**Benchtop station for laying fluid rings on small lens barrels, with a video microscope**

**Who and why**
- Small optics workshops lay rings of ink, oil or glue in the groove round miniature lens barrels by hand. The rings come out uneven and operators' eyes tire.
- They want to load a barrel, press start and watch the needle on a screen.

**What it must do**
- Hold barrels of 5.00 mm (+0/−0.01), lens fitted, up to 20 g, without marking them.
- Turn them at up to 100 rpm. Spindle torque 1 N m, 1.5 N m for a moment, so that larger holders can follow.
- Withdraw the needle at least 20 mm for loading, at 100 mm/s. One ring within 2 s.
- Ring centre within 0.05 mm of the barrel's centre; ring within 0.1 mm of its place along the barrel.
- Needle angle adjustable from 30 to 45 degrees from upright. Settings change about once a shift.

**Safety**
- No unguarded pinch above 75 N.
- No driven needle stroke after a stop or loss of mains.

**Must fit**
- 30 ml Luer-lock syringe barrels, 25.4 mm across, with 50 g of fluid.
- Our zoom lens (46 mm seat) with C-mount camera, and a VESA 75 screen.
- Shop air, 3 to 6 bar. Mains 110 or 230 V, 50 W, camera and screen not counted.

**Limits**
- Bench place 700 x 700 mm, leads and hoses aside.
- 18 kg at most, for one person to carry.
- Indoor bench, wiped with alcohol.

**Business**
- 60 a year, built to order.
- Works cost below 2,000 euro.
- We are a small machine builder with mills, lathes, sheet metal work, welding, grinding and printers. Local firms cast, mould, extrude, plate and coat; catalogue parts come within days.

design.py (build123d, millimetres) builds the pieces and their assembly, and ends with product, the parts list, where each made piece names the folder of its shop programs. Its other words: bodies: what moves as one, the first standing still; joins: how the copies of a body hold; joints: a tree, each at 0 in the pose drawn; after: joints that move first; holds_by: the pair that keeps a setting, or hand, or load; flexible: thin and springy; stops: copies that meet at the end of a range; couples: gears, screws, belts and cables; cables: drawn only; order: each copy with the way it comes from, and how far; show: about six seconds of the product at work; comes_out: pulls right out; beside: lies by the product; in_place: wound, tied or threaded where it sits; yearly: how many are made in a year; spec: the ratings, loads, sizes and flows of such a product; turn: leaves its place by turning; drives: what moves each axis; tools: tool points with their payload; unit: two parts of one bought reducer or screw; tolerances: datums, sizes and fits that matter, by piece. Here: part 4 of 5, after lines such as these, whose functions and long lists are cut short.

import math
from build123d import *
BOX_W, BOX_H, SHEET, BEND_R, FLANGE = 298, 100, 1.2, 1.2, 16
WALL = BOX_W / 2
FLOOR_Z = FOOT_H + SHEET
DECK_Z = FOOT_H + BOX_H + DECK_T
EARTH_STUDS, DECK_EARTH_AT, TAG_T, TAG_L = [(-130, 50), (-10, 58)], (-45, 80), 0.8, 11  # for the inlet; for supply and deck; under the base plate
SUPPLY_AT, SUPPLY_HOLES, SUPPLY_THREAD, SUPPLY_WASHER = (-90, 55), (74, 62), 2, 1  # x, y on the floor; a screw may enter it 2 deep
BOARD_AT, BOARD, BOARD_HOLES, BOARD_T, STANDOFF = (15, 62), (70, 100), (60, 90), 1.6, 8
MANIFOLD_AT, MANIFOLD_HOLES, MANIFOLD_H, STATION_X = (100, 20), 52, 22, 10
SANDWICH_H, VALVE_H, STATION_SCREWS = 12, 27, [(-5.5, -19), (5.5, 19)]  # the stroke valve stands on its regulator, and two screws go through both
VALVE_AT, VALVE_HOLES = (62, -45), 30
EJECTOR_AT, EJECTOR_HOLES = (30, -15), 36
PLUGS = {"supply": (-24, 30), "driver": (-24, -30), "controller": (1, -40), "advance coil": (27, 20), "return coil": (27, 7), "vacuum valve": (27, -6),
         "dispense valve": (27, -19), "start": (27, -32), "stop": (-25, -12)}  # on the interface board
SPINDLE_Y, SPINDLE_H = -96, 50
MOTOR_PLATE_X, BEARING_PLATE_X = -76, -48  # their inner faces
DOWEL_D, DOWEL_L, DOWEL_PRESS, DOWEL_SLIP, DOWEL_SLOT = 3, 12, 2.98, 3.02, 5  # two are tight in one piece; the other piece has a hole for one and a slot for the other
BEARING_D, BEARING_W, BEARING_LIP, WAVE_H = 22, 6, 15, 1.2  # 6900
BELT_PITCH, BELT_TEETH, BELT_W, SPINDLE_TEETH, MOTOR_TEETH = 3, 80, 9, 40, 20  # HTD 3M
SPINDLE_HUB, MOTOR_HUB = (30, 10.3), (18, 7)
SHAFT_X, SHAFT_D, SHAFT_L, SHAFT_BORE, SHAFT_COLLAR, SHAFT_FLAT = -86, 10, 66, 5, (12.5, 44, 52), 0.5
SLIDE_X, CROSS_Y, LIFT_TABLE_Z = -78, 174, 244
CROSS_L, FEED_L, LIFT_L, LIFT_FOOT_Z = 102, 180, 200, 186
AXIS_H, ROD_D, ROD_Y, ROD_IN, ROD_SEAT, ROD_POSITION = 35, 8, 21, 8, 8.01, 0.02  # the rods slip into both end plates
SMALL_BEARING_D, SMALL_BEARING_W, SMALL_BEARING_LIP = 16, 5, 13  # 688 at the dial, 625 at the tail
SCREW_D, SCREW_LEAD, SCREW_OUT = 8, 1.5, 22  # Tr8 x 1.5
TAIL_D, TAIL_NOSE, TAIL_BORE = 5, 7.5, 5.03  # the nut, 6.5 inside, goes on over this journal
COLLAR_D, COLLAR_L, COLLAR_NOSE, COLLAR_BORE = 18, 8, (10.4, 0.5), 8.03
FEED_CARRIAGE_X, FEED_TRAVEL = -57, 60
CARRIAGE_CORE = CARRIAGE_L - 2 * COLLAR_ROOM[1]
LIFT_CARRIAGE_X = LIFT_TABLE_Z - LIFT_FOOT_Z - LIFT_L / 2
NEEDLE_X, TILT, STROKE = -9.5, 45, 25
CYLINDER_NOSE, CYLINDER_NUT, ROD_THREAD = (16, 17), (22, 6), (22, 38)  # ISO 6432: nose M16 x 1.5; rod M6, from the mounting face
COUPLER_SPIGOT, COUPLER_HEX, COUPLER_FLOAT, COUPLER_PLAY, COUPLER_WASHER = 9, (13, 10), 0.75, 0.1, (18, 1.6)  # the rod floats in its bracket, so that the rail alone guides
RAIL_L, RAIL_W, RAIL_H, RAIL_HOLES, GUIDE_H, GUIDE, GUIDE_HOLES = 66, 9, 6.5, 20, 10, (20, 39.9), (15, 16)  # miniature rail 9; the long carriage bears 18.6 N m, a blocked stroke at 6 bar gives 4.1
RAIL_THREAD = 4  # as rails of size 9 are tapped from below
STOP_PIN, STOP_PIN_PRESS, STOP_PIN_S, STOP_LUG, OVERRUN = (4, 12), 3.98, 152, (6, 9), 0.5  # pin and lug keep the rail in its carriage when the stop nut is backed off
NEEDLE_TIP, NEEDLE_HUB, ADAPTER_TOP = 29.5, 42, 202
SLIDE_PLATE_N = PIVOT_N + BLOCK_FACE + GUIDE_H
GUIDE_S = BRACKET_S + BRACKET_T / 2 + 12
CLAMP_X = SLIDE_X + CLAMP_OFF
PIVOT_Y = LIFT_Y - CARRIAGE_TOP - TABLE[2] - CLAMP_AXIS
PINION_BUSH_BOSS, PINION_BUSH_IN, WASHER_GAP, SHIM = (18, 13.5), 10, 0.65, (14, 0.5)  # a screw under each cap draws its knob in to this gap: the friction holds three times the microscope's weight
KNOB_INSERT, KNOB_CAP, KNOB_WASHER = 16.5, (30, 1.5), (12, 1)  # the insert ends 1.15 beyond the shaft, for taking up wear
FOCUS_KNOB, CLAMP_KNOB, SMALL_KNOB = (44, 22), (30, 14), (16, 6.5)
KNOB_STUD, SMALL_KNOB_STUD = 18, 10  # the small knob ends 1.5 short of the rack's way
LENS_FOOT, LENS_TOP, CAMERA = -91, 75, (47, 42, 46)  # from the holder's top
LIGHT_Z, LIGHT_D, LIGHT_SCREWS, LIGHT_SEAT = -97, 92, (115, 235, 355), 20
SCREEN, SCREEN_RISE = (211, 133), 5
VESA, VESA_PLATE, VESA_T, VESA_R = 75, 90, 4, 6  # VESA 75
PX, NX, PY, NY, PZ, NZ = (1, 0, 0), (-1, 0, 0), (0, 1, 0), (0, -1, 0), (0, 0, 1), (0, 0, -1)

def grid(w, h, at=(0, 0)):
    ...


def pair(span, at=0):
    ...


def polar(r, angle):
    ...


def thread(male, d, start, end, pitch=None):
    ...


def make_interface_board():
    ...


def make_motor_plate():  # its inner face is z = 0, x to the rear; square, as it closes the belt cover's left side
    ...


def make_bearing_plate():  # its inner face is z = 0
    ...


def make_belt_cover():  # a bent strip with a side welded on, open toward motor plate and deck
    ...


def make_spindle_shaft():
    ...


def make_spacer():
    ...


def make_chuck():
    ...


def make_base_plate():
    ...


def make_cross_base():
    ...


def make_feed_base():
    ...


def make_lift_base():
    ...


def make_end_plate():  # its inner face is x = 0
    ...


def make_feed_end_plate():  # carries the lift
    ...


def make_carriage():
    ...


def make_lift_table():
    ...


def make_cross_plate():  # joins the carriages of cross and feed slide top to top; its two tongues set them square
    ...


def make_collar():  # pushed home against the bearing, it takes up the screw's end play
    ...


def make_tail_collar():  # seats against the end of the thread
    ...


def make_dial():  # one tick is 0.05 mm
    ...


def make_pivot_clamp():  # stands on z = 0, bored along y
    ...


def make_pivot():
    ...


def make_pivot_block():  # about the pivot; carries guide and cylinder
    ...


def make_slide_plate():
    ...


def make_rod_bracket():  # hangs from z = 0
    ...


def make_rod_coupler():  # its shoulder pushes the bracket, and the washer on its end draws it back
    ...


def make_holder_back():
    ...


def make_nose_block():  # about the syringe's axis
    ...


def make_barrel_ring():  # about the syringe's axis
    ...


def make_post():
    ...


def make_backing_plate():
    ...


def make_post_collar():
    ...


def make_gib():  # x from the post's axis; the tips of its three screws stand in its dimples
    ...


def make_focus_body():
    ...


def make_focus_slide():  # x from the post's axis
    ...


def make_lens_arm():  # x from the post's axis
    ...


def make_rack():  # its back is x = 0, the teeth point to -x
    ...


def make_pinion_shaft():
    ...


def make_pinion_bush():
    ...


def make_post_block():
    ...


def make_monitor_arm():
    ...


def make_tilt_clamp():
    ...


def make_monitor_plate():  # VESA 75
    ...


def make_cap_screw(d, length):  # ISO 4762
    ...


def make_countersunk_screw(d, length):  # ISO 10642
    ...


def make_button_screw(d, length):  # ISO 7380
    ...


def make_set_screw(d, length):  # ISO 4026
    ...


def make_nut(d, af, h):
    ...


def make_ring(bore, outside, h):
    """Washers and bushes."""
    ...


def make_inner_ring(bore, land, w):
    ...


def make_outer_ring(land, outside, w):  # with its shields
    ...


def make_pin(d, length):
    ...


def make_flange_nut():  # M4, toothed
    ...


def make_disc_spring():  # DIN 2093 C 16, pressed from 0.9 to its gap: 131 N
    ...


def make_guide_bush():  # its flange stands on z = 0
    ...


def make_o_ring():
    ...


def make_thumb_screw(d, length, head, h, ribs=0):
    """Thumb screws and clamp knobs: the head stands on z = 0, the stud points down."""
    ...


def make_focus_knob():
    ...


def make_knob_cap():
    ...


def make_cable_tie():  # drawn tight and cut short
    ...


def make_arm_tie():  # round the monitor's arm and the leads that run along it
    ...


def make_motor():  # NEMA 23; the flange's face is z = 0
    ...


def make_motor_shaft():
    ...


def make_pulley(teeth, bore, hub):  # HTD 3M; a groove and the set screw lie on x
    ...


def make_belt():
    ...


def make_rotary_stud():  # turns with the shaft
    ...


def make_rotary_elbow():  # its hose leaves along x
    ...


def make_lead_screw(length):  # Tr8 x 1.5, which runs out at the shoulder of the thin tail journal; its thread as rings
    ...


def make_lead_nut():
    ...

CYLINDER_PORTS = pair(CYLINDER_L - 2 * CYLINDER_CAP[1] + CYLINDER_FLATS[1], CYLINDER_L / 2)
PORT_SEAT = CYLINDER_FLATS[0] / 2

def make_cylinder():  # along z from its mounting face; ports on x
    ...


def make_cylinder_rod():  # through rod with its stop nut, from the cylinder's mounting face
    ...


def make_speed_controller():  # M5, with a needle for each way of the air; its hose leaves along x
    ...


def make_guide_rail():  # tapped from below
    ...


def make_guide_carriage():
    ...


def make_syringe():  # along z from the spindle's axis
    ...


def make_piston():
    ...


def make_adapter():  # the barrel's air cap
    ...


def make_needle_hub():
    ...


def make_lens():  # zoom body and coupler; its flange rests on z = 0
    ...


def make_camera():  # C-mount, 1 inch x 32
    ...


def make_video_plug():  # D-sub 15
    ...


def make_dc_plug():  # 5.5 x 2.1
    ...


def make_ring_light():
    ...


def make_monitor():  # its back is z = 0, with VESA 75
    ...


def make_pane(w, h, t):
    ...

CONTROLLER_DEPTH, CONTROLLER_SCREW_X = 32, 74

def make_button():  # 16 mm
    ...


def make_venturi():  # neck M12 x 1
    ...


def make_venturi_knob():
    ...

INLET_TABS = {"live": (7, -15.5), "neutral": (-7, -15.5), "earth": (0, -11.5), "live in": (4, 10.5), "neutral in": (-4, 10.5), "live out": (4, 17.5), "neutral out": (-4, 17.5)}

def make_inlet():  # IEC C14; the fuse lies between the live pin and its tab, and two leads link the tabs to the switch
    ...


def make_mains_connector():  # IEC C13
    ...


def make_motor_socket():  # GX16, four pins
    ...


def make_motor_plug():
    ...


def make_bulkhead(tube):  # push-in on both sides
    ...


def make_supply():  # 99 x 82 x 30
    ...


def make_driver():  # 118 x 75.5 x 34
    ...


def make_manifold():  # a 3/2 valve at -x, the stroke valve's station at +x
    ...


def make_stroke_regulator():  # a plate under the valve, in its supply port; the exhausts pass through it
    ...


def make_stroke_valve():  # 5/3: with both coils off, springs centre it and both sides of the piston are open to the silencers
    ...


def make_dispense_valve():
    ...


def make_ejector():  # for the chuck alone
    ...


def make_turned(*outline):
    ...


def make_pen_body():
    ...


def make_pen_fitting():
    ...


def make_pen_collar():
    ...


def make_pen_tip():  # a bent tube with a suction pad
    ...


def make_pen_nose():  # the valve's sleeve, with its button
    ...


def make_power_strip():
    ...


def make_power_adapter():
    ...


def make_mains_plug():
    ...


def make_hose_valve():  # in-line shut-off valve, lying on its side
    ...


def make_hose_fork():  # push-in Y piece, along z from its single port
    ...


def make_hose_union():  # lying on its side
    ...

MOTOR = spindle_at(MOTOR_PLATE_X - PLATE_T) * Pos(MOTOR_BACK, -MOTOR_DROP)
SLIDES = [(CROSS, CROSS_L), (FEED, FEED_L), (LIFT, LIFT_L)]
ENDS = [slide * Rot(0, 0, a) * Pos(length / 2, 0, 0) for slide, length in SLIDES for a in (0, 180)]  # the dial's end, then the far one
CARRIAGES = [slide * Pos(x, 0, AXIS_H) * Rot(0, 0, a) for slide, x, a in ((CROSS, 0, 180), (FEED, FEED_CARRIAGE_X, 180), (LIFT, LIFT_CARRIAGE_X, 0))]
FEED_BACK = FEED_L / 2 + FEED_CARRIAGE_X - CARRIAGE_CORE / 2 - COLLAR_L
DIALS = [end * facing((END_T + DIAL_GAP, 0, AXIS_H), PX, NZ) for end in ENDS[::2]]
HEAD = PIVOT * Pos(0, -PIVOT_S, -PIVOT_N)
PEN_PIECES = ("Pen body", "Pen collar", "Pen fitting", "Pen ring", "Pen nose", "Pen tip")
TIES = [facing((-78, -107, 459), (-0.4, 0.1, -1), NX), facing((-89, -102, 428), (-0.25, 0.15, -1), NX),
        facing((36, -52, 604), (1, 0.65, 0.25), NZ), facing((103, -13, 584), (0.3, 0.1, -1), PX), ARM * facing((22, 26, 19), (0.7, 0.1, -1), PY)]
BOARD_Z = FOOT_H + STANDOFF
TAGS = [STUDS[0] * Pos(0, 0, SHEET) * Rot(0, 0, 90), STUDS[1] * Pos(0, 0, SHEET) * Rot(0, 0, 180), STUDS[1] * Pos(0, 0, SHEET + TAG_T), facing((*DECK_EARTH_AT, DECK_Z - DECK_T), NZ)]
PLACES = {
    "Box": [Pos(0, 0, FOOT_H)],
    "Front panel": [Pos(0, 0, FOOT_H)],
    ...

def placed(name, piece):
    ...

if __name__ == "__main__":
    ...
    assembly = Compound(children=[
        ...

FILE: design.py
        *placed("Start button", make_button()),  # Start button
        *placed("Stop button", make_button()),  # Stop button
        *placed("Panel nut", make_nut(16, 19, 3)),  # Panel nut
        *placed("Venturi", make_venturi()),  # Venturi
        *placed("Venturi knob", make_venturi_knob()),  # Venturi knob
        *placed("Venturi nut", make_nut(12, 16, 3)),  # Venturi nut
        *placed("Mains inlet", make_inlet()),  # Mains inlet
        *placed("Inlet screw", make_countersunk_screw(3, 10)),  # Inlet screw
        *placed("Inlet nut", make_nut(3, 5.5, 4)),  # Inlet nut
        *placed("Mains connector", make_mains_connector()),  # Mains connector
        *placed("Motor socket", make_motor_socket()),  # Motor socket
        *placed("Motor plug", make_motor_plug()),  # Motor plug
        *placed("Bulkhead", make_bulkhead(4)),  # Bulkhead
        *placed("Bulkhead nut", make_nut(12, 14, 4)),  # Bulkhead nut
        *placed("Air inlet", make_bulkhead(6)),  # Air inlet
        *placed("Air inlet nut", make_nut(14, 17, 4)),  # Air inlet nut
        *placed("Power supply", make_supply()),  # Power supply
        *placed("Supply screw", make_button_screw(3, 4)),  # Supply screw
        *placed("Supply washer", make_ring(3.1, 5.6, SUPPLY_WASHER)),  # Supply washer
        *placed("Stepper driver", make_driver()),  # Stepper driver
        *placed("Driver screw", make_button_screw(4, 8)),  # Driver screw
        *placed("Interface board", make_interface_board()),  # Interface board
        *placed("Board screw", make_button_screw(3, 8)),  # Board screw
        *placed("Valve manifold", make_manifold()),  # Valve manifold
        *placed("Stroke regulator", make_stroke_regulator()),  # Stroke regulator
        *placed("Stroke valve", make_stroke_valve()),  # Stroke valve
        *placed("Stroke valve screw", make_cap_screw(3, 45)),  # Stroke valve screw
        *placed("Dispense valve", make_dispense_valve()),  # Dispense valve
        *placed("Ejector", make_ejector()),  # Ejector
        *placed("Valve screw", make_button_screw(4, 8)),  # Valve screw
        *placed("Motor plate", make_motor_plate()),  # Motor plate
        *placed("Bearing plate", make_bearing_plate()),  # Bearing plate
        *placed("Plate screw", make_cap_screw(4, 12)),  # Plate screw
        *placed("Dowel", make_pin(DOWEL_D, DOWEL_L)),  # Dowel
        *placed("Spindle shaft", make_spindle_shaft()),  # Spindle shaft
        *placed("Spindle bearing inner", make_inner_ring(SHAFT_D, 13.8, BEARING_W)),  # Spindle bearing inner
        *placed("Spindle bearing outer", make_outer_ring(13.8, BEARING_D, BEARING_W)),  # Spindle bearing outer
        *placed("Preload washer", make_ring(17.8, 21.6, WAVE_H)),  # Preload washer
        *placed("Spacer", make_spacer()),  # Spacer
        *placed("Spindle pulley", make_pulley(SPINDLE_TEETH, SHAFT_D, SPINDLE_HUB)),  # Spindle pulley
        *placed("Spindle pulley screw", make_set_screw(4, 10)),  # Spindle pulley screw
        *placed("Chuck", make_chuck()),  # Chuck
        *placed("Chuck seal", make_o_ring()),  # Chuck seal
        *placed("Chuck screw", make_set_screw(3, 8)),  # Chuck screw
        *placed("Rotary stud", make_rotary_stud()),  # Rotary stud
        *placed("Rotary elbow", make_rotary_elbow()),  # Rotary elbow
        *placed("Motor", make_motor()),  # Motor
        *placed("Motor shaft", make_motor_shaft()),  # Motor shaft
        *placed("Motor screw", make_cap_screw(4, 20)),  # Motor screw
        *placed("Motor nut", make_flange_nut()),  # Motor nut
        *placed("Motor pulley", make_pulley(MOTOR_TEETH, 8, MOTOR_HUB)),  # Motor pulley
        *placed("Motor pulley screw", make_set_screw(4, 5)),  # Motor pulley screw
        *placed("Belt cover", make_belt_cover()),  # Belt cover
        *placed("Belt cover screw", make_button_screw(3, 8)),  # Belt cover screw
        *placed("Belt", make_belt()),  # Belt
        *placed("Base plate", make_base_plate()),  # Base plate
        *placed("Base plate screw", make_cap_screw(5, 12)),  # Base plate screw
        *placed("Base plate low screw", make_cap_screw(5, 16)),  # Base plate low screw
        *placed("Cross base", make_cross_base()),  # Cross base
        *placed("Feed base", make_feed_base()),  # Feed base
        *placed("Lift base", make_lift_base()),  # Lift base

        *placed("End plate", make_end_plate()),  # End plate
        *placed("Feed end plate", make_feed_end_plate()),  # Feed end plate
        *placed("End screw", make_cap_screw(5, 16)),  # End screw
        *placed("Rod screw", make_set_screw(3, 8)),  # Rod screw
        *placed("Mount screw", make_cap_screw(5, 16)),  # Mount screw
        *placed("Screw bearing inner", make_inner_ring(SCREW_D, 10.6, SMALL_BEARING_W)),  # Screw bearing inner
        *placed("Screw bearing outer", make_outer_ring(10.6, SMALL_BEARING_D, SMALL_BEARING_W)),  # Screw bearing outer
        *placed("Tail bearing inner", make_inner_ring(TAIL_D, 8.5, SMALL_BEARING_W)),  # Tail bearing inner
        *placed("Tail bearing outer", make_outer_ring(8.5, SMALL_BEARING_D, SMALL_BEARING_W)),  # Tail bearing outer
        *placed("Cross rod", make_pin(ROD_D, CROSS_L + 2 * ROD_IN)),  # Cross rod
        *placed("Cross lead screw", make_lead_screw(CROSS_L)),  # Cross lead screw
        *placed("Cross lead nut", make_lead_nut()),  # Cross lead nut
        *placed("Feed rod", make_pin(ROD_D, FEED_L + 2 * ROD_IN)),  # Feed rod
        *placed("Feed lead screw", make_lead_screw(FEED_L)),  # Feed lead screw
        *placed("Feed lead nut", make_lead_nut()),  # Feed lead nut
        *placed("Lift rod", make_pin(ROD_D, LIFT_L + 2 * ROD_IN)),  # Lift rod
        *placed("Lift lead screw", make_lead_screw(LIFT_L)),  # Lift lead screw
        *placed("Lift lead nut", make_lead_nut()),  # Lift lead nut
        *placed("Carriage", make_carriage()),  # Carriage
        *placed("Lead nut screw", make_set_screw(4, 5)),  # Lead nut screw
        *placed("Guide bush", make_guide_bush()),  # Guide bush
        *placed("Jaw screw", make_cap_screw(3, 12)),  # Jaw screw
        *placed("Lock screw", make_thumb_screw(3, 8, 8, 4)),  # Lock screw
        *placed("Collar", make_collar()),  # Collar
        *placed("Collar screw", make_set_screw(4, 5)),  # Collar screw
        *placed("Tail collar", make_tail_collar()),  # Tail collar
        *placed("Tail collar screw", make_set_screw(4, 5)),  # Tail collar screw
        *placed("Dial", make_dial()),  # Dial
        *placed("Dial screw", make_set_screw(4, 10)),  # Dial screw
        *placed("Cross plate", make_cross_plate()),  # Cross plate
        *placed("Cross plate screw", make_cap_screw(3, 10)),  # Cross plate screw
        *placed("Stack screw", make_cap_screw(4, 35)),  # Stack screw
        *placed("Lift table", make_lift_table()),  # Lift table
        *placed("Table screw", make_countersunk_screw(3, 10)),  # Table screw
        *placed("Pivot clamp", make_pivot_clamp()),  # Pivot clamp
        *placed("Clamp foot screw", make_cap_screw(4, 12)),  # Clamp foot screw
        *placed("Clamp screw", make_cap_screw(4, 16)),  # Clamp screw
        *placed("Pivot", make_pivot()),  # Pivot
        *placed("Pivot block", make_pivot_block()),  # Pivot block
        *placed("Pivot screw", make_set_screw(5, 8)),  # Pivot screw
        *placed("Cylinder", make_cylinder()),  # Cylinder
        *placed("Cylinder rod", make_cylinder_rod()),  # Cylinder rod
        *placed("Cylinder nut", make_nut(CYLINDER_NOSE[0], *CYLINDER_NUT)),  # Cylinder nut
        *placed("Speed controller", make_speed_controller()),  # Speed controller
        *placed("Guide rail", make_guide_rail()),  # Guide rail
        *placed("Guide carriage", make_guide_carriage()),  # Guide carriage
        *placed("Guide screw", make_cap_screw(3, 12)),  # Guide screw
        *placed("Slide plate", make_slide_plate()),  # Slide plate
        *placed("Stop pin", make_pin(*STOP_PIN)),  # Stop pin
        *placed("Rail screw", make_countersunk_screw(RAIL_THREAD, 12)),  # Rail screw
        *placed("Rod bracket", make_rod_bracket()),  # Rod bracket
        *placed("Bracket screw", make_cap_screw(3, 10)),  # Bracket screw
        *placed("Rod coupler", make_rod_coupler()),  # Rod coupler
        *placed("Rod nut", make_nut(6, 10, 3)),  # Rod nut
        *placed("Coupler washer", make_ring(6.4, *COUPLER_WASHER)),  # Coupler washer
        *placed("Coupler screw", make_button_screw(6, 8)),  # Coupler screw
        *placed("Holder back", make_holder_back()),  # Holder back
        *placed("Holder screw", make_countersunk_screw(4, 12)),  # Holder screw
        *placed("Nose block", make_nose_block()),  # Nose block
        *placed("Nose screw", make_cap_screw(3, 12)),  # Nose screw
        *placed("Barrel ring", make_barrel_ring()),  # Barrel ring
        *placed("Ring screw", make_cap_screw(3, 16)),  # Ring screw
        *placed("Syringe", make_syringe()),  # Syringe
        *placed("Syringe piston", make_piston()),  # Syringe piston
        *placed("Syringe adapter", make_adapter()),  # Syringe adapter
        *placed("Syringe screw", make_thumb_screw(3, 8, 8, 4)),  # Syringe screw
        *placed("Needle hub", make_needle_hub()),  # Needle hub
        *placed("Needle", make_ring(0.4, 0.7, NEEDLE_HUB + 5 - NEEDLE_TIP)),  # Needle
        *placed("Post", make_post()),  # Post
        *placed("Backing plate", make_backing_plate()),  # Backing plate
        *placed("Post screw", make_cap_screw(8, 25)),  # Post screw
        *placed("Post collar", make_post_collar()),  # Post collar
        *placed("Clamp knob", make_thumb_screw(6, KNOB_STUD, *CLAMP_KNOB, 20)),  # Clamp knob
        *placed("Focus body", make_focus_body()),  # Focus body
        *placed("Pinion shaft", make_pinion_shaft()),  # Pinion shaft
        *placed("Pinion bush", make_pinion_bush()),  # Pinion bush
        *placed("Friction washer", make_disc_spring()),  # Friction washer
        *placed("Thrust washer", make_ring(8, *SHIM)),  # Thrust washer
        *placed("Focus knob", make_focus_knob()),  # Focus knob
        *placed("Focus knob screw", make_set_screw(4, 16)),  # Focus knob screw
        *placed("Tension washer", make_ring(4.3, *KNOB_WASHER)),  # Tension washer
        *placed("Tension screw", make_button_screw(4, 10)),  # Tension screw
        *placed("Focus knob cap", make_knob_cap()),  # Focus knob cap
        *placed("Gib", make_gib()),  # Gib
        *placed("Gib screw", make_set_screw(3, 6)),  # Gib screw
        *placed("Focus slide", make_focus_slide()),  # Focus slide
        *placed("Rack", make_rack()),  # Rack
        *placed("Rack screw", make_cap_screw(3, 10)),  # Rack screw
        *placed("Focus stop screw", make_cap_screw(3, 12)),  # Focus stop screw
        *placed("Lens arm", make_lens_arm()),  # Lens arm
        *placed("Arm screw", make_countersunk_screw(4, 12)),  # Arm screw
        *placed("Lens screw", make_thumb_screw(4, 8, 12, 6)),  # Lens screw
        *placed("Zoom lens", make_lens()),  # Zoom lens
        *placed("Camera", make_camera()),  # Camera
        *placed("Video plug", make_video_plug()),  # Video plug
        *placed("DC plug", make_dc_plug()),  # DC plug
        *placed("Ring light", make_ring_light()),  # Ring light
        *placed("Light diffuser", make_ring(62, LIGHT_D - 3, 2.5)),  # Light diffuser
        *placed("Light screw", make_thumb_screw(3, 25, 5, 10)),  # Light screw
        *placed("Post block", make_post_block()),  # Post block
        *placed("Post block knob", make_thumb_screw(5, SMALL_KNOB_STUD, *SMALL_KNOB, 12)),  # Post block knob
        *placed("Monitor arm", make_monitor_arm()),  # Monitor arm
        *placed("Monitor arm screw", make_set_screw(4, 10)),  # Monitor arm screw
        *placed("Tilt clamp", make_tilt_clamp()),  # Tilt clamp
        *placed("Monitor plate", make_monitor_plate()),  # Monitor plate
        *placed("Monitor plate screw", make_countersunk_screw(4, 12)),  # Monitor plate screw
        *placed("Monitor", make_monitor()),  # Monitor
        *placed("Monitor screen", make_pane(*SCREEN, 0.8)),  # Monitor screen
        *placed("Monitor screw", make_button_screw(4, 10)),  # Monitor screw
        *placed("Pen body", make_pen_body()),  # Pen body
        *placed("Pen fitting", make_pen_fitting()),  # Pen fitting
        *placed("Pen collar", make_pen_collar()),  # Pen collar
        *placed("Pen ring", make_turned((5, 0), (5, 1.5), (3, 1.5), (3, 8))),  # Pen ring
        *placed("Pen nose", make_pen_nose()),  # Pen nose
        *placed("Pen tip", make_pen_tip()),  # Pen tip
        *placed("Power strip", make_power_strip()),  # Power strip
        *placed("Power adapter", make_power_adapter()),  # Power adapter
        *placed("Mains plug", make_mains_plug()),  # Mains plug
        *placed("Hose valve", make_hose_valve()),  # Hose valve
        *placed("Hose fork", make_hose_fork()),  # Hose fork
        *placed("Hose union", make_hose_union()),  # Hose union
        *placed("Cable tie", make_cable_tie()),  # Cable tie
        *placed("Arm tie", make_arm_tie()),  # Arm tie
    ])


# ---------------------------------------------------------------- the product
ALLOY, STAINLESS = "aluminium 6061-T6", "stainless steel 303"
BRIGHT, BLACK = "aluminium", "black anodised"
CONTROLLER = "panel motion controller, 24 V 5 W, step and direction, 14 inputs, 8 outputs of 500 mA"
GAUGE = "panel pressure gauge 40, 0 to 7 bar, with push-in fitting"
VENTURI = "suck-back venturi with needle valve, panel mounting, 4 mm tube"
ROTARY = "rotary push-in elbow with ball bearing and seal, M6, 6 mm tube, 500 rpm"
STEPPER = "NEMA 23 stepper motor, 56 x 56, D shaft 8 x 30, 1.2 N m, 2.8 A"
CROSS_SCREW, FEED_SCREW, LIFT_SCREW = (f"lead screw Tr8 x 1.5 with bronze nut, {length + 40} long, journals 8 and 5" for length in (CROSS_L, FEED_L, LIFT_L))
AIR_CYLINDER = "round air cylinder ISO 6432, 12 x 60, through rod with stop nut, adjustable stroke set to 25"
PROFILE_RAIL = "profile rail and carriage miniature 9, long, 66 long, tapped from below, 2.55 kN"
BARREL = "dispensing barrel 30 ml with piston, Luer lock"
TIP = "dispensing needle 22 G x 1/2 inch, Luer lock"
RING_LIGHT = "LED ring light for microscopes, 12 V 3 W"
LCD = "10 inch LCD monitor, VGA, 12 V 6 W, VESA 75"
VACUUM_PEN = "vacuum pick-up pen with built-in ejector and button valve, 4 mm tube"
HANDWHEEL = "ribbed handwheel knob 44 x 22, bore 8, with brass insert and cap"


def made(name, material, finish):
    return {"folder": name.lower().replace(" ", "_"), "material": material, "finish": finish}


def unit(bought, material, finish, grams, *threads):
    return {"bought": bought, "material": material, "finish": finish, "grams": grams} | ({"threads": list(threads)} if threads else {})


def every(*names):
    return [f"{name}-{k + 1}" for name in names for k in range(len(PLACES[name]))]


def some(name, *numbers):
    return [f"{name}-{k}" for k in numbers]


def point(frame, *p):
    return [round(v, 3) for v in (frame * Pos(*p)).position]


def way(frame, direction=PZ):
    return [round(v, 6) for v in (frame * Pos(*direction)).position - frame.position]


def put(copies, direction, travel):
    return {"put": copies, "from": list(direction), "travel": travel}


def fit(copies, travel=25, sense=1):
    """Each copy comes in along its own axis."""
    ways = {}
    for copy in copies:
        name, _, k = copy.rpartition("-")
        ways.setdefault(tuple(sense * v + 0.0 for v in way(PLACES[name][int(k) - 1])), []).append(copy)
    return [put(group, direction, travel) for direction, group in ways.items()]


def into_box(copies, direction, travel, aside=0, back=0):
    """Down into the open box, clear of its flanges, and across to the wall."""
    return {"put": copies, "path": [[travel * v for v in direction], *([[aside, back, 0]] if aside else []), [0, 0, BOX_H]]}


def group(name, *steps):
    return {"group": name, "steps": list(steps)}


def first(*copies):
    return {"put": list(copies)}


END_PLATES = [*some("End plate", 1, 2, 3), "Feed end plate-1", *some("End plate", 4, 5)]


def plate_steps(e, bearing):
    """An end plate takes its bearing, and slips over the ends of screw and rods."""
    rings = [f"{bearing} {ring}-{e // 2 + 1}" for ring in ("outer", "inner")]
    return [group(f"end {e + 1}", first(END_PLATES[e]), put(rings, way(ENDS[e], NX), 10)), put([f"@end {e + 1}"], way(ENDS[e], PX), 45)]


def guide_steps(k, name):
    """A slide is built from its carriage outwards, as far as its tail plate."""
    frame, length = SLIDES[k]
    four = range(4 * k + 1, 4 * k + 5)
    stop = [put(["Collar-4"], way(frame, PX), length), *fit(["Collar screw-4"], 8)] if name == "Feed" else []
    return [first(f"Carriage-{k + 1}"), *fit(some("Guide bush", *four), 15), put([f"{name} lead nut-1", f"{name} lead screw-1"], way(frame, PX), length), *fit([f"Lead nut screw-{k + 1}"], 10),
            put(every(f"{name} rod"), way(frame, PX), length), *fit(some("Jaw screw", *four), 18), *stop, *fit([f"Collar-{k + 1}", f"Tail collar-{k + 1}"], 50), *fit([f"Tail collar screw-{k + 1}"], 8),
            *plate_steps(2 * k + 1, "Tail bearing")]


def closing_steps(k):
    """Both plates are screwed against the base, which leaves the rods 1 of end room; each pair of rod screws is tightened with the carriage run to its end."""
    return [*fit(some("End screw", 4 * k + 3, 4 * k + 4)), *plate_steps(2 * k, "Screw bearing"), *fit(some("End screw", 4 * k + 1, 4 * k + 2)), *fit([f"Collar screw-{k + 1}"], 8),
            *fit([f"Dial-{k + 1}"]), *fit([f"Dial screw-{k + 1}"], 12), *fit(some("Rod screw", *range(4 * k + 1, 4 * k + 5)), 12), *fit([f"Lock screw-{k + 1}"], 10)]


def slide_steps(k, name):
    return [*guide_steps(k, name), put([f"{name} base-1"], way(SLIDES[k][0], NZ), 30), *closing_steps(k)]


def screw_body(k, name):
    return [f"{name} lead screw-1", *[f"{piece}-{k + 1}" for piece in ("Dial", "Dial screw", "Collar", "Collar screw", "Tail collar", "Tail collar screw", "Screw bearing inner", "Tail bearing inner")]]


def carriage_body(k, name):
    four = range(4 * k + 1, 4 * k + 5)
    return [f"Carriage-{k + 1}", f"{name} lead nut-1", f"Lead nut screw-{k + 1}", f"Lock screw-{k + 1}", *some("Guide bush", *four), *some("Jaw screw", *four)]


def lead(d, finish, start, leaving, end, arriving, *via):
    """A cable or hose: (body, point) at each end and on its way."""
    stops = [p if isinstance(p[0], str) else ("frame", p) for p in (start, *via, end)]
    between = [list((Vector(b[1]) - Vector(m[1])).normalized() + (Vector(m[1]) - Vector(a[1])).normalized()) for a, m, b in zip(stops, stops[1:], stops[2:])]
    return {"d": d, "finish": finish, "through": [[body, [round(v, 2) for v in p], [round(v, 3) for v in Vector(t).normalized()]] for (body, p), t in zip(stops, [leaving, *between, arriving])]}


def plug(name):
    return (BOARD_AT[0] + PLUGS[name][0], BOARD_AT[1] + PLUGS[name][1], BOARD_Z + BOARD_T + 1)


def terminal(k):
    """The supply's terminals: plus, minus, earth, neutral, live."""
    return (SUPPLY_AT[0] + 41, SUPPLY_AT[1] + 9.5 * (k - 2), FLOOR_Z + 22)


def on_floor(at, x, y, z):
    return (at[0] + x, at[1] + y, FLOOR_Z + z)


def behind(p, depth, dx=0, dz=0):
    return (p[0] + dx, depth - WALL, p[1] + dz)


def at_rear(p, out, dx=0, dz=0):
    return (p[0] + dx, WALL + out, p[1] + dz)


def tab(name):
    return point(PLACES["Mains inlet"][0], *INLET_TABS[name], -32)


def barrel(k):
    return point(TAGS[k], TAG_L, 0, 1.65)


def tied(k, x, y, sense=1):
    """Where a lead runs through a tie."""
    return [("monitor arm" if k == 4 else "microscope", point(TIES[k], x, y, sense * z)) for z in pair(6)]


POWDER = "#dcdcd6 paint"
HOSE, CORD, EARTH = "clear", "black rubber", "#7fb52a plastic"
SPINDLE_AXIS = [0, SPINDLE_Y, DECK_Z + SPINDLE_H]
CROSS_TRAVEL = CROSS_L / 2 - COLLAR_L - CARRIAGE_CORE / 2
LIFT_RANGE = [end * (LIFT_L / 2 - COLLAR_L - CARRIAGE_CORE / 2) - LIFT_CARRIAGE_X for end in (-1, 1)]
HEAD_DROP = 64.5  # until the ring light meets the syringe head
SWING_RANGE = [-25, 27]
CONTROLLER_PARTS = every("Controller", "Keypad foil", "Display")
PEN_PARTS = every(*PEN_PIECES)
ALONG, ACROSS = way(HEAD, PY), way(HEAD, PZ)

product = {
    "name": "Benchtop circular dispensing station with video microscope",
    "yearly": 60,
    "pieces": {
        "Box": made("Box", "steel DC01", POWDER),
        "Front panel": made("Front panel", "steel DC01", POWDER),
        "Rear panel": made("Rear panel", "steel DC01", POWDER),
        "Leg": made("Leg", ALLOY, BLACK),
        "Leg screw": {"bought": "ISO4762 M5x16", "finish": "stainless steel"},
        "Foot": unit("rubber foot 25 x 10, screw hole M5, 14 kg", "rubber", "black rubber", 4.9),
        "Foot screw": {"bought": "ISO4762 M5x12", "finish": "stainless steel"},
        "Foot nut": {"bought": "CLINCH M5"},
        "Clinch nut": {"bought": "CLINCH M4"},
        "Standoff": {"bought": "STANDOFF M3x8"},
        "Earth stud": {"bought": "STUD M4x10"},
        "Earth tag": unit("bare crimp ring terminal M4, 0.5-1.5 mm2", "copper", "tin", 0.56),
        "Earth nut": unit("serrated flange nut M4, class 8, zinc plated", "steel, class 8", "zinc steel", 1.46, thread(False, 4, (0, 0, 0), (0, 0, 4.6))),
        "Earth screw": {"bought": "ISO7380 M4x8", "finish": "stainless steel"},
        "Earth washer": unit("spring lock washer M4, DIN 127 B, 4.1 x 7.6 x 0.9", "spring steel", "zinc steel", 0.2),
        "Deck": made("Deck", ALLOY, BRIGHT),
        "Deck screw": {"bought": "ISO10642 M4x12", "finish": "stainless steel"},
        "Controller": unit(CONTROLLER, "ABS", "black plastic", 290, *[thread(False, 3, (x, 0, -CONTROLLER_DEPTH), (x, 0, 8 - CONTROLLER_DEPTH)) for x in pair(2 * CONTROLLER_SCREW_X)]),
        "Keypad foil": unit(CONTROLLER, "PET", "#22308c plastic", 13),
        "Display": unit(CONTROLLER, "glass", "#9fe8ff plastic", 6),
        "Panel clamp": unit("mounting bracket for a panel instrument", "PA6", "black plastic", 1.8),
        "Panel clamp screw": {"bought": "ISO7380 M3x8", "finish": "stainless steel"},
        "Gauge": unit(GAUGE, "stainless steel 304", "chrome", 70, thread(True, 40, (0, 0, 0), (0, 0, -20), 1)),
        "Gauge dial": unit(GAUGE, "aluminium", "white paint", 1.5),
        "Gauge pointer": unit(GAUGE, "aluminium", "black paint", 0.1),
        "Gauge glass": unit(GAUGE, "glass", "clear", 4),
        "Gauge nut": unit("ring nut M40 x 1 for a panel gauge", "brass", "nickel", 13, thread(False, 40, (0, 0, 0), (0, 0, 5), 1)),
        "Regulator": unit("air pressure regulator 0.5 to 7 bar, panel mounting, with push-in fittings", "aluminium", "black plastic", 170, thread(True, 33, (0, 0, -SHEET), (0, 0, 9), 1.5)),
        "Regulator nut": unit("panel nut M33 x 1.5", "acetal (POM)", "black plastic", 4.5, thread(False, 33, (0, 0, 0), (0, 0, 7), 1.5)),
        "Start button": unit("stainless push button 16 mm, momentary, normally open, 3 A", "stainless steel 304", "stainless steel", 16, thread(True, 16, (0, 0, 0), (0, 0, -15), 1)),
        "Stop button": unit("stainless stop button 16 mm, latching, normally closed, 3 A", "stainless steel 304", "stainless steel", 16, thread(True, 16, (0, 0, 0), (0, 0, -15), 1)),
        "Panel nut": unit("panel nut M16 x 1", "brass", "nickel", 2.8, thread(False, 16, (0, 0, 0), (0, 0, 3), 1)),
        "Venturi": unit(VENTURI, "brass", "brass", 70, thread(True, 12, (0, 0, -SHEET), (0, 0, 6), 1)),
        "Venturi knob": unit(VENTURI, "brass", "nickel", 6),
        "Venturi nut": unit("panel nut M12 x 1, brass", "brass", "brass", 2.7, thread(False, 12, (0, 0, 0), (0, 0, 3), 1)),
        "Mains inlet": unit("IEC appliance inlet with switch and fuse, C14, 10 A, screwed", "PA6", "black plastic", 30),
        "Inlet screw": {"bought": "ISO10642 M3x10", "finish": "stainless steel"},
        "Inlet nut": {"bought": "ISO10511 M3"},
        "Mains connector": unit("IEC C13 connector of the mains cord, 10 A", "PVC", "black plastic", 22),
        "Motor socket": unit("front-mounted round panel socket, M16, 4 pins, 5 A", "zinc", "nickel", 9, thread(True, 16, (0, 0, 0), (0, 0, -11), 1)),
        "Motor plug": unit("round cable plug for an M16 panel socket, 4 contacts, 5 A", "zinc", "nickel", 15),
        "Bulkhead": unit("push-in bulkhead union, 4 mm tube, 10 bar", "brass", "nickel", 16, thread(True, 12, (0, 0, 0), (0, 0, -19), 1)),
        "Bulkhead nut": unit("panel nut M12 x 1", "brass", "nickel", 2, thread(False, 12, (0, 0, 0), (0, 0, 4), 1)),
        "Air inlet": unit("push-in bulkhead union, 6 mm tube, 10 bar", "brass", "nickel", 22, thread(True, 14, (0, 0, 0), (0, 0, -19), 1)),
        "Air inlet nut": unit("panel nut M14 x 1", "brass", "nickel", 3.3, thread(False, 14, (0, 0, 0), (0, 0, 4), 1)),
        "Power supply": unit("enclosed power supply 24 V 50 W, 2.2 A, 99 x 82 x 30", "aluminium", "aluminium", 230, *[thread(False, 3, (x, y, 0), (x, y, SUPPLY_THREAD)) for x, y in grid(*SUPPLY_HOLES)]),
        "Supply screw": {"bought": "ISO7380 M3x4", "finish": "stainless steel"},
        "Supply washer": unit("spring lock washer M3, DIN 7980, square section, 3.1 x 5.6 x 1", "spring steel", "zinc steel", 0.1),
        "Stepper driver": unit("microstep driver, 20 to 50 V, 4.2 A peak, step and direction", "aluminium", "black paint", 230),
        "Driver screw": {"bought": "ISO7380 M4x8", "finish": "stainless steel"},
        "Interface board": made("Interface board", "FR4", "green plastic"),
        "Board screw": {"bought": "ISO7380 M3x8", "finish": "stainless steel"},
        "Valve manifold": unit("manifold of two stations with one 3/2 solenoid valve, 24 V 3 W, push-in fittings and silencers", "aluminium", "aluminium", 250, *[thread(False, 4, (x, 0, 0), (x, 0, 8)) for x in pair(MANIFOLD_HOLES)],
                               *[thread(False, 3, (STATION_X + x, y, MANIFOLD_H), (STATION_X + x, y, MANIFOLD_H - 8)) for x, y in STATION_SCREWS]),
        "Stroke regulator": unit("sandwich air pressure regulator for an 18 mm valve, relieving, with gaskets, set to 3 bar and sealed", "aluminium", "aluminium", 45),
        "Stroke valve": unit("pneumatic solenoid valve 5/3, exhaust centre, two coils, 24 V 3 W each, with push-in fittings", "aluminium", "aluminium", 175),
        "Stroke valve screw": {"bought": "ISO4762 M3x45", "finish": "stainless steel"},
        "Dispense valve": unit("direct-acting 3/2 solenoid valve, 24 V 3 W, with push-in fittings", "aluminium", "aluminium", 105, *[thread(False, 4, (x, 0, 0), (x, 0, 8)) for x in pair(VALVE_HOLES)]),
        "Ejector": unit("vacuum ejector, nozzle 0.7, with filter, silencer and push-in fittings", "PBT", "white plastic", 32, *[thread(False, 4, (x, 0, 0), (x, 0, 8)) for x in pair(EJECTOR_HOLES)]),
        "Valve screw": {"bought": "ISO7380 M4x8", "finish": "stainless steel"},
        "Motor plate": made("Motor plate", ALLOY, BRIGHT),
        "Bearing plate": made("Bearing plate", ALLOY, BRIGHT),
        "Plate screw": {"bought": "ISO4762 M4x12", "finish": "stainless steel"},
        "Dowel": {"bought": "ISO2338 3x12"},
        "Spindle shaft": made("Spindle shaft", STAINLESS, "stainless steel"),
        "Spindle bearing inner": {"bought": "BEARING 6900"},
        "Spindle bearing outer": {"bought": "BEARING 6900"},
        "Preload washer": unit("wave spring washer for a 22 mm bore, 21.6 x 17.8 x 0.3, 30 N at 1.2, free height 2.06", "spring steel", "blackened steel", 0.3) | {"flexible": True},
        "Spacer": made("Spacer", STAINLESS, "stainless steel"),
        "Spindle pulley": unit("toothed pulley with long hub, HTD 3M, 40 teeth, for a 9 mm belt, bore 10", "aluminium", "aluminium", 53, thread(False, 4, (5, 0, SPINDLE_HUB[1] / 2), (SPINDLE_HUB[0] / 2, 0, SPINDLE_HUB[1] / 2))),
        "Spindle pulley screw": {"bought": "ISO4026 M4x10", "finish": "blackened steel"},
        "Chuck": made("Chuck", "acetal (POM)", "white plastic"),
        "Chuck seal": {"bought": "ORING 6.5x1.5"},
        "Chuck screw": {"bought": "ISO4026 M3x8", "finish": "blackened steel"},
        "Rotary stud": unit(ROTARY, "brass", "nickel", 7, thread(True, 6, (0, 0, 0), (0, 0, -5))),
        "Rotary elbow": unit(ROTARY, "PBT", "#e6e2d6 plastic", 8),
        "Motor": unit(STEPPER, "laminated steel", "black paint", 680),
        "Motor shaft": unit(STEPPER, "stainless steel 303", "ground steel", 19),
        "Motor screw": {"bought": "ISO4762 M4x20", "finish": "stainless steel"},
        "Motor nut": unit("serrated flange nut M4, class 8, zinc plated", "steel, class 8", "zinc steel", 1.46, thread(False, 4, (0, 0, 0), (0, 0, 4.6))),
        "Motor pulley": unit("toothed pulley with hub, HTD 3M, 20 teeth, for a 9 mm belt, bore 8", "aluminium", "aluminium", 12, thread(False, 4, (4, 0, MOTOR_HUB[1] / 2), (MOTOR_HUB[0] / 2, 0, MOTOR_HUB[1] / 2))),
        "Motor pulley screw": {"bought": "ISO4026 M4x5", "finish": "blackened steel"},
        "Belt": unit("timing belt HTD 3M, 3 mm pitch, 9 wide, endless, 240 long, 80 teeth", "rubber", "black rubber", 4.7) | {"flexible": True},
        "Belt cover": made("Belt cover", "steel DC01", POWDER),
        "Belt cover screw": {"bought": "ISO7380 M3x8", "finish": "stainless steel"},
        "Base plate": made("Base plate", ALLOY, BRIGHT),
        "Base plate screw": {"bought": "ISO4762 M5x12", "finish": "stainless steel"},
        "Base plate low screw": {"bought": "ISO4762 M5x16", "finish": "stainless steel"},
        "Cross base": made("Cross base", ALLOY, BLACK),
        "Feed base": made("Feed base", ALLOY, BLACK),
        "Lift base": made("Lift base", ALLOY, BLACK),
        "End plate": made("End plate", ALLOY, BLACK),
        "Feed end plate": made("Feed end plate", ALLOY, BLACK),
        "End screw": {"bought": "ISO4762 M5x16", "finish": "stainless steel"},
        "Rod screw": {"bought": "ISO4026 M3x8", "finish": "blackened steel"},
        "Mount screw": {"bought": "ISO4762 M5x16", "finish": "stainless steel"},
        "Screw bearing inner": {"bought": "BEARING 688"},
        "Screw bearing outer": {"bought": "BEARING 688"},
        "Tail bearing inner": {"bought": "BEARING 625"},
        "Tail bearing outer": {"bought": "BEARING 625"},
        "Cross rod": unit("hardened and ground guide rod 8 h6, 118 long", "hardened shaft steel", "chrome", 46.5),
        "Cross lead screw": unit(CROSS_SCREW, "stainless steel 304", "stainless steel", 48),
        "Cross lead nut": unit(CROSS_SCREW, "phosphor bronze", "bronze", 22),
        "Feed rod": unit("hardened and ground guide rod 8 h6, 196 long", "hardened shaft steel", "chrome", 77),
        "Feed lead screw": unit(FEED_SCREW, "stainless steel 304", "stainless steel", 76),
        "Feed lead nut": unit(FEED_SCREW, "phosphor bronze", "bronze", 22),
        "Lift rod": unit("hardened and ground guide rod 8 h6, 216 long", "hardened shaft steel", "chrome", 85),
        "Lift lead screw": unit(LIFT_SCREW, "stainless steel 304", "stainless steel", 83),
        "Lift lead nut": unit(LIFT_SCREW, "phosphor bronze", "bronze", 22),
        "Carriage": made("Carriage", ALLOY, BRIGHT),
        "Lead nut screw": {"bought": "ISO4026 M4x5", "finish": "blackened steel"},
        "Guide bush": unit("flanged polymer plain bush 8 x 10 x 10, flange 15, self-lubricating", "acetal (POM)", "#e8dfa8 plastic", 0.55),
        "Jaw screw": {"bought": "ISO4762 M3x12", "finish": "stainless steel"},
        "Lock screw": unit("knurled thumb screw M3 x 8, head 8", "stainless steel 303", "stainless steel", 2, thread(True, 3, (0, 0, 0), (0, 0, -8))),
        "Collar": made("Collar", STAINLESS, "stainless steel"),
        "Collar screw": {"bought": "ISO4026 M4x5", "finish": "blackened steel"},
        "Tail collar": made("Tail collar", STAINLESS, "stainless steel"),
        "Tail collar screw": {"bought": "ISO4026 M4x5", "finish": "blackened steel"},
        "Dial": made("Dial", ALLOY, BLACK),
        "Dial screw": {"bought": "ISO4026 M4x10", "finish": "blackened steel"},
        "Cross plate": made("Cross plate", ALLOY, BRIGHT),
        "Cross plate screw": {"bought": "ISO4762 M3x10", "finish": "stainless steel"},
        "Stack screw": {"bought": "ISO4762 M4x35", "finish": "stainless steel"},
        "Lift table": made("Lift table", ALLOY, BRIGHT),
        "Table screw": {"bought": "ISO10642 M3x10", "finish": "stainless steel"},
        "Pivot clamp": made("Pivot clamp", ALLOY, BRIGHT),
        "Clamp foot screw": {"bought": "ISO4762 M4x12", "finish": "blackened steel"},
        "Clamp screw": {"bought": "ISO4762 M4x16", "finish": "blackened steel"},
        "Pivot": made("Pivot", ALLOY, BRIGHT),
        "Pivot block": made("Pivot block", ALLOY, BRIGHT),
        "Pivot screw": {"bought": "ISO4026 M5x8", "finish": "blackened steel"},
        "Cylinder": unit(AIR_CYLINDER, "stainless steel 304", "stainless steel", 80, thread(True, CYLINDER_NOSE[0], (0, 0, 0), (0, 0, -CYLINDER_NOSE[1]), 1.5), *[thread(False, 5, (PORT_SEAT, 0, z), (PORT_SEAT - 4.5, 0, z)) for z in CYLINDER_PORTS]),
        "Cylinder rod": unit(AIR_CYLINDER, "stainless steel 303", "chrome", 95, thread(True, 6, (0, 0, -ROD_THREAD[1]), (0, 0, -ROD_THREAD[0]))),
        "Cylinder nut": unit("mounting nut M16 x 1.5 for an air cylinder", "steel", "zinc steel", 10, thread(False, CYLINDER_NOSE[0], (0, 0, 0), (0, 0, CYLINDER_NUT[1]), 1.5)),
        "Speed controller": unit("dual elbow speed controller M5, 4 mm tube, meter-in and meter-out", "PBT", "#e6e2d6 plastic", 12, thread(True, 5, (0, 0, 0), (0, 0, -4))),
        "Guide rail": unit(PROFILE_RAIL, "bearing steel", "ground steel", 25, *[thread(False, RAIL_THREAD, (0, k * RAIL_HOLES, 0), (0, k * RAIL_HOLES, RAIL_H)) for k in (-1, 0, 1)]),
        "Guide carriage": unit(PROFILE_RAIL, "bearing steel", "ground steel", 26, *[thread(False, 3, (x, y, GUIDE_H), (x, y, GUIDE_H - 3)) for x, y in grid(*GUIDE_HOLES)]),
        "Guide screw": {"bought": "ISO4762 M3x12", "finish": "stainless steel"},
        "Slide plate": made("Slide plate", ALLOY, BRIGHT),
        "Stop pin": {"bought": "ISO2338 4x12"},
        "Rail screw": {"bought": "ISO10642 M4x12", "finish": "stainless steel"},
        "Rod bracket": made("Rod bracket", ALLOY, BRIGHT),
        "Bracket screw": {"bought": "ISO4762 M3x10", "finish": "stainless steel"},
        "Rod coupler": made("Rod coupler", STAINLESS, "stainless steel"),
        "Rod nut": {"bought": "ISO4035 M6"},
        "Coupler washer": unit("large or penny washer ISO7093 M6, 18 x 1.6, zinc steel", "steel", "zinc steel", 2.8),
        "Coupler screw": {"bought": "ISO7380 M6x8", "finish": "stainless steel"},
        "Holder back": made("Holder back", ALLOY, BRIGHT),
        "Holder screw": {"bought": "ISO10642 M4x12", "finish": "stainless steel"},
        "Nose block": made("Nose block", ALLOY, BRIGHT),
        "Nose screw": {"bought": "ISO4762 M3x12", "finish": "stainless steel"},
        "Barrel ring": made("Barrel ring", ALLOY, BRIGHT),
        "Ring screw": {"bought": "ISO4762 M3x16", "finish": "stainless steel"},
        "Syringe": unit(BARREL, "PP", "clear", 13),
        "Syringe piston": unit(BARREL, "HDPE", "white plastic", 1.5),
        "Syringe adapter": unit("air adapter for a 30 ml dispensing barrel, with O-ring", "acetal (POM)", "#1b8f45 plastic", 11),
        "Syringe screw": unit("thumb screw M3 x 8, nylon", "PA6", "white plastic", 0.3, thread(True, 3, (0, 0, 0), (0, 0, -8))),
        "Needle hub": unit(TIP, "PP", "#d6d840 plastic", 0.3),
        "Needle": unit(TIP, "stainless steel 304", "stainless steel", 0.04),
        "Post": made("Post", "steel C45", "chrome"),
        "Backing plate": made("Backing plate", "mild steel S235", "zinc steel"),
        "Post screw": {"bought": "ISO4762 M8x25", "finish": "stainless steel"},
        "Post collar": made("Post collar", ALLOY, BLACK),
        "Clamp knob": unit("ribbed clamp knob 30, M6 x 18 stud with brass tip", "PA6", "black plastic", 15, thread(True, 6, (0, 0, 0), (0, 0, -KNOB_STUD))),
        "Focus body": made("Focus body", ALLOY, BLACK),
        "Pinion shaft": made("Pinion shaft", "alloy steel 42CrMo4", "blackened steel"),
        "Pinion bush": made("Pinion bush", "brass C360", "chrome"),
        "Friction washer": unit("disc spring DIN 2093 C, 16 x 8.2 x 0.4, 154 N", "spring steel 51CrV4", "blackened steel", 0.47) | {"flexible": True},
        "Thrust washer": unit("shim ring 8 x 14 x 0.5, hardened, DIN 988", "spring steel", "ground steel", 0.4),
        "Focus knob": unit(HANDWHEEL, "ABS", "black plastic", 29, thread(False, 4, (4, 0, 9), (20, 0, 9))),
        "Focus knob screw": {"bought": "ISO4026 M4x16", "finish": "blackened steel"},
        "Tension washer": unit("large or penny washer ISO7093 M4, 12 x 1, zinc steel", "steel", "zinc steel", 0.77),
        "Tension screw": {"bought": "ISO7380 M4x10", "finish": "stainless steel"},
        "Focus knob cap": unit(HANDWHEEL, "ABS", "black plastic", 1.1),
        "Gib": made("Gib", "brass C360", "brass"),
        "Gib screw": {"bought": "ISO4026 M3x6", "finish": "blackened steel"},
        "Focus slide": made("Focus slide", ALLOY, BLACK),
        "Rack": made("Rack", "brass C360", "brass"),
        "Rack screw": {"bought": "ISO4762 M3x10", "finish": "blackened steel"},
        "Focus stop screw": {"bought": "ISO4762 M3x12", "finish": "blackened steel"},
        "Lens arm": made("Lens arm", ALLOY, BLACK),
        "Arm screw": {"bought": "ISO10642 M4x12", "finish": "stainless steel"},
        "Lens screw": unit("knurled thumb screw M4 x 8, head 12", "stainless steel 303", "stainless steel", 6, thread(True, 4, (0, 0, 0), (0, 0, -8))),
        "Zoom lens": unit("microscope zoom lens 0.7 to 4.5 x with 0.5 x C-mount coupler", "aluminium", "black paint", 450, thread(True, 25.4, (0, 0, 70), (0, 0, LENS_TOP + 4), 0.794)),
        "Camera": unit("VGA microscope camera, C-mount, 12 V 2.5 W, with dimmed output for a ring light", "aluminium", "black paint", 150, thread(False, 25.4, (0, 0, -5), (0, 0, 6), 0.794)),
        "Video plug": unit("VGA plug, D-sub 15, of the video lead", "PVC", "#2447c8 plastic", 16),
        "DC plug": unit("DC plug 5.5 x 2.1", "PVC", "black plastic", 4),
        "Ring light": unit(RING_LIGHT, "ABS", "black plastic", 75, *[thread(False, 3, (*polar(34, a), 22), (*polar(30, a), 22)) for a in LIGHT_SCREWS]),
        "Light diffuser": unit(RING_LIGHT, "PC", "white plastic", 9),
        "Light screw": unit("knurled thumb screw M3 x 25, head 5", "brass", "nickel", 3, thread(True, 3, (0, 0, 0), (0, 0, -25))),
        "Post block": made("Post block", ALLOY, BLACK),
        "Post block knob": unit("ribbed clamp knob 16, M5 x 10 stud with brass tip", "PA6", "black plastic", 3.5, thread(True, 5, (0, 0, 0), (0, 0, -SMALL_KNOB_STUD))),
        "Monitor arm": made("Monitor arm", ALLOY, BLACK),
        "Monitor arm screw": {"bought": "ISO4026 M4x10", "finish": "blackened steel"},
        "Tilt clamp": made("Tilt clamp", ALLOY, BLACK),
        "Monitor plate": made("Monitor plate", ALLOY, BLACK),
        "Monitor plate screw": {"bought": "ISO10642 M4x12", "finish": "stainless steel"},
        "Monitor": unit(LCD, "ABS", "black plastic", 420, *[thread(False, 4, (x, y, 0), (x, y, 8)) for x, y in grid(VESA, VESA)]),
        "Monitor screen": unit(LCD, "glass", "#a58fd8 plastic", 56),
        "Monitor screw": {"bought": "ISO7380 M4x10", "finish": "stainless steel"},
        "Pen body": unit(VACUUM_PEN, "acetal (POM)", "white plastic", 12),
        "Pen fitting": unit(VACUUM_PEN, "brass", "nickel", 8),
        "Pen collar": unit(VACUUM_PEN, "aluminium", "black anodised", 2),
        "Pen ring": unit(VACUUM_PEN, "acetal (POM)", "black plastic", 0.3),
        "Pen nose": unit(VACUUM_PEN, "acetal (POM)", "black plastic", 2),
        "Pen tip": unit(VACUUM_PEN, "stainless steel 304", "stainless steel", 1.5),
        "Power strip": unit("power strip, four sockets, 250 V 10 A", "ABS V0", "#e9e6da plastic", 220),
        "Power adapter": unit("plug-in power adapter 12 V 1 A", "ABS V0", "black plastic", 70),
        "Mains plug": unit("earthed plug of the mains cord, 10 A", "PVC", "black plastic", 35),
        "Hose valve": unit("in-line shut-off valve, push-in, 6 mm tube", "PBT", "black plastic", 18),
        "Hose fork": unit("push-in Y piece, 6 mm tube to 6 and 4 mm", "PBT", "black plastic", 9),
        "Hose union": unit("push-in union, 4 mm tube", "PBT", "white plastic", 5),
        "Cable tie": unit("nylon tie wrap, 2.5 wide, cut short", "PA6", "white plastic", 0.2),
        "Arm tie": unit("long nylon tie wrap, 2.5 wide, cut short", "PA6", "white plastic", 0.4),
    },

    "bodies": {
        "frame": ["Box-1"],
        "spindle": every("Spindle shaft", "Spindle bearing inner", "Spacer", "Spindle pulley", "Spindle pulley screw", "Chuck", "Chuck seal", "Chuck screw", "Rotary stud"),
        "motor rotor": every("Motor shaft", "Motor pulley", "Motor pulley screw"),
        "cross screw": screw_body(0, "Cross"),
        "cross carriage": [*carriage_body(0, "Cross"), *carriage_body(1, "Feed"), *every("Cross plate", "Cross plate screw", "Stack screw")],
        "feed screw": screw_body(1, "Feed"),
        "column": [*every("Feed base", "Feed rod", "Lift base", "Lift rod"), *END_PLATES[2:], "Collar-4", "Collar screw-4", *some("End screw", *range(5, 13)), *some("Rod screw", *range(5, 13)),
                   *some("Screw bearing outer", 2, 3), *some("Tail bearing outer", 2, 3), *some("Mount screw", 5, 6, 7, 8), *some("Dowel", 9, 10)],
        "lift screw": screw_body(2, "Lift"),
        "lift carriage": [*carriage_body(2, "Lift"), *every("Lift table", "Table screw", "Pivot clamp", "Clamp foot screw", "Clamp screw")],
        "head": every("Pivot", "Pivot block", "Pivot screw", "Cylinder", "Cylinder nut", "Speed controller", "Guide carriage", "Guide screw"),
        "needle": every("Cylinder rod", "Rod nut", "Rod coupler", "Coupler washer", "Coupler screw", "Rod bracket", "Bracket screw", "Slide plate", "Stop pin", "Guide rail", "Rail screw", "Holder back", "Holder screw",
                        "Nose block", "Nose screw", "Barrel ring", "Ring screw", "Syringe", "Syringe piston", "Syringe adapter", "Syringe screw", "Needle hub", "Needle"),
        "post collar": ["Post collar-1", "Clamp knob-1"],
        "focus holder": ["Focus body-1", "Clamp knob-2", *every("Pinion bush", "Friction washer", "Gib", "Gib screw")],
        "focus knobs": every("Pinion shaft", "Thrust washer", "Focus knob", "Focus knob screw", "Tension washer", "Tension screw", "Focus knob cap"),
        "microscope": every("Focus slide", "Rack", "Rack screw", "Focus stop screw", "Lens arm", "Arm screw", "Lens screw", "Zoom lens", "Camera", "Video plug", "DC plug", "Ring light", "Light diffuser", "Light screw")
                      + some("Cable tie", 1, 2, 3, 4),
        "monitor arm": [*every("Post block", "Post block knob", "Monitor arm", "Monitor arm screw", "Arm tie"), "Cable tie-5"],
        "monitor": ["Clamp knob-3", *every("Tilt clamp", "Monitor plate", "Monitor plate screw", "Monitor", "Monitor screen", "Monitor screw")],
    },
    # Set screws in metal, the jaw, tension and coupler screws, and the screws of the needle's slide go in with medium threadlocker.
    "joins": [
        *[[copy, "Box-1", "weld"] for copy in every("Front panel", "Rear panel")],  # TIG from outside, in a jig: the upright corners in full, the floor's edge in stitches
        *[[copy, "Box-1", "press"] for copy in every("Foot nut", "Clinch nut", "Standoff")], *[[copy, "Rear panel-1", "press"] for copy in every("Earth stud")],
        *[[copy, host, "press"] for copy, host in zip(every("Dowel"), 6 * ["Deck-1"] + 2 * ["Base plate-1"] + 2 * ["Feed end plate-1"])],
        ["Stop pin-1", "Slide plate-1", "press"],
        ["Spindle bearing inner-2", "Spindle shaft-1", "press"],
        *[[copy, plate, "press"] for copy, plate in zip(every("Screw bearing outer", "Tail bearing outer"), END_PLATES[::2] + END_PLATES[1::2])],
        *[[f"Guide bush-{k + 1}", f"Carriage-{k // 4 + 1}", "clamp"] for k in range(12)],  # they take their size from the bore
        *[[copy, "Focus body-1", "press"] for copy in every("Pinion bush")],
        ["Needle hub-1", "Syringe-1", "press"],  # a Luer taper with its locking thread
        ["Syringe adapter-1", "Syringe-1", "press"],  # it seals by an O-ring, and a quarter turn hooks it under the flange
        # Plugs are held by their contacts, the video plug by two screws and the motor plug by its ring too
        *[[copy, "Camera-1", "press"] for copy in ("Video plug-1", "DC plug-1", "DC plug-2")], ["DC plug-3", "Ring light-1", "press"],
        ["Mains connector-1", "Mains inlet-1", "press"], ["Motor plug-1", "Motor socket-1", "press"],
        *[[copy, "Power strip-1", "press"] for copy in every("Power adapter", "Mains plug")],
        # Parts of bought units
        *[[copy, "Controller-1", "glue"] for copy in ("Keypad foil-1", "Display-1")], ["Light diffuser-1", "Ring light-1", "glue"],
        ["Gauge dial-1", "Gauge-1", "glue"], ["Gauge glass-1", "Gauge-1", "press"],
        ["Gauge pointer-1", "Gauge-1", "press"], ["Venturi knob-1", "Venturi-1", "press"],  # these two turn with their arbors
        ["Pen fitting-1", "Pen body-1", "press"], ["Pen ring-1", "Pen fitting-1", "press"], ["Pen collar-1", "Pen fitting-1", "press"], ["Pen nose-1", "Pen body-1", "press"], ["Pen tip-1", "Pen body-1", "press"],
        *[[f"Focus knob cap-{k}", f"Focus knob-{k}", "press"] for k in (1, 2)],
        ["Pen body-1", "Deck-1", "rests"], ["Arm tie-1", "Monitor arm-1", "tie"],
    ],
    # Tilt, swing and monitor swing have no stops of their own: their ranges end where they meet a neighbour that stands as drawn.
    "joints": [
        {"name": "spindle", "type": "hinge", "on": "frame", "moves": "spindle", "at": [BEARING_PLATE_X, *SPINDLE_AXIS[1:]], "axis": PX},
        {"name": "motor rotor", "type": "hinge", "on": "frame", "moves": "motor rotor", "at": point(MOTOR, 0, 0, 0), "axis": PX},
        {"name": "cross", "type": "slide", "on": "frame", "moves": "cross carriage", "at": point(CARRIAGES[0], 0, 0, 0), "axis": PX, "range": [-CROSS_TRAVEL, CROSS_TRAVEL], "holds_by": ["Lock screw-1", "Cross rod-1"]},
        {"name": "cross dial", "type": "hinge", "on": "frame", "moves": "cross screw", "at": point(DIALS[0], 0, 0, 0), "axis": way(DIALS[0])},
        {"name": "feed", "type": "slide", "on": "cross carriage", "moves": "column", "at": point(CARRIAGES[1], 0, 0, 0), "axis": NY, "range": [-FEED_BACK, FEED_TRAVEL - FEED_BACK], "holds_by": ["Lock screw-2", "Feed rod-1"]},
        {"name": "feed dial", "type": "hinge", "on": "column", "moves": "feed screw", "at": point(DIALS[1], 0, 0, 0), "axis": way(DIALS[1])},
        {"name": "lift", "type": "slide", "on": "column", "moves": "lift carriage", "at": point(CARRIAGES[2], 0, 0, 0), "axis": PZ, "range": LIFT_RANGE, "holds_by": ["Lock screw-3", "Lift rod-2"],
         "after": {"swing": SWING_RANGE[1]}},  # above 60 the microscope is swung aside first
        {"name": "lift dial", "type": "hinge", "on": "column", "moves": "lift screw", "at": point(DIALS[2], 0, 0, 0), "axis": PZ},
        {"name": "tilt", "type": "hinge", "on": "lift carriage", "moves": "head", "at": [CLAMP_X, PIVOT_Y, LIFT_TABLE_Z], "axis": PX, "range": [-42, 39], "holds_by": ["Pivot clamp-1", "Pivot-1"]},
        {"name": "stroke", "type": "slide", "on": "head", "moves": "needle", "at": point(HEAD, 0, GUIDE_S, SLIDE_PLATE_N), "axis": way(HEAD, NY), "range": [0, STROKE]},
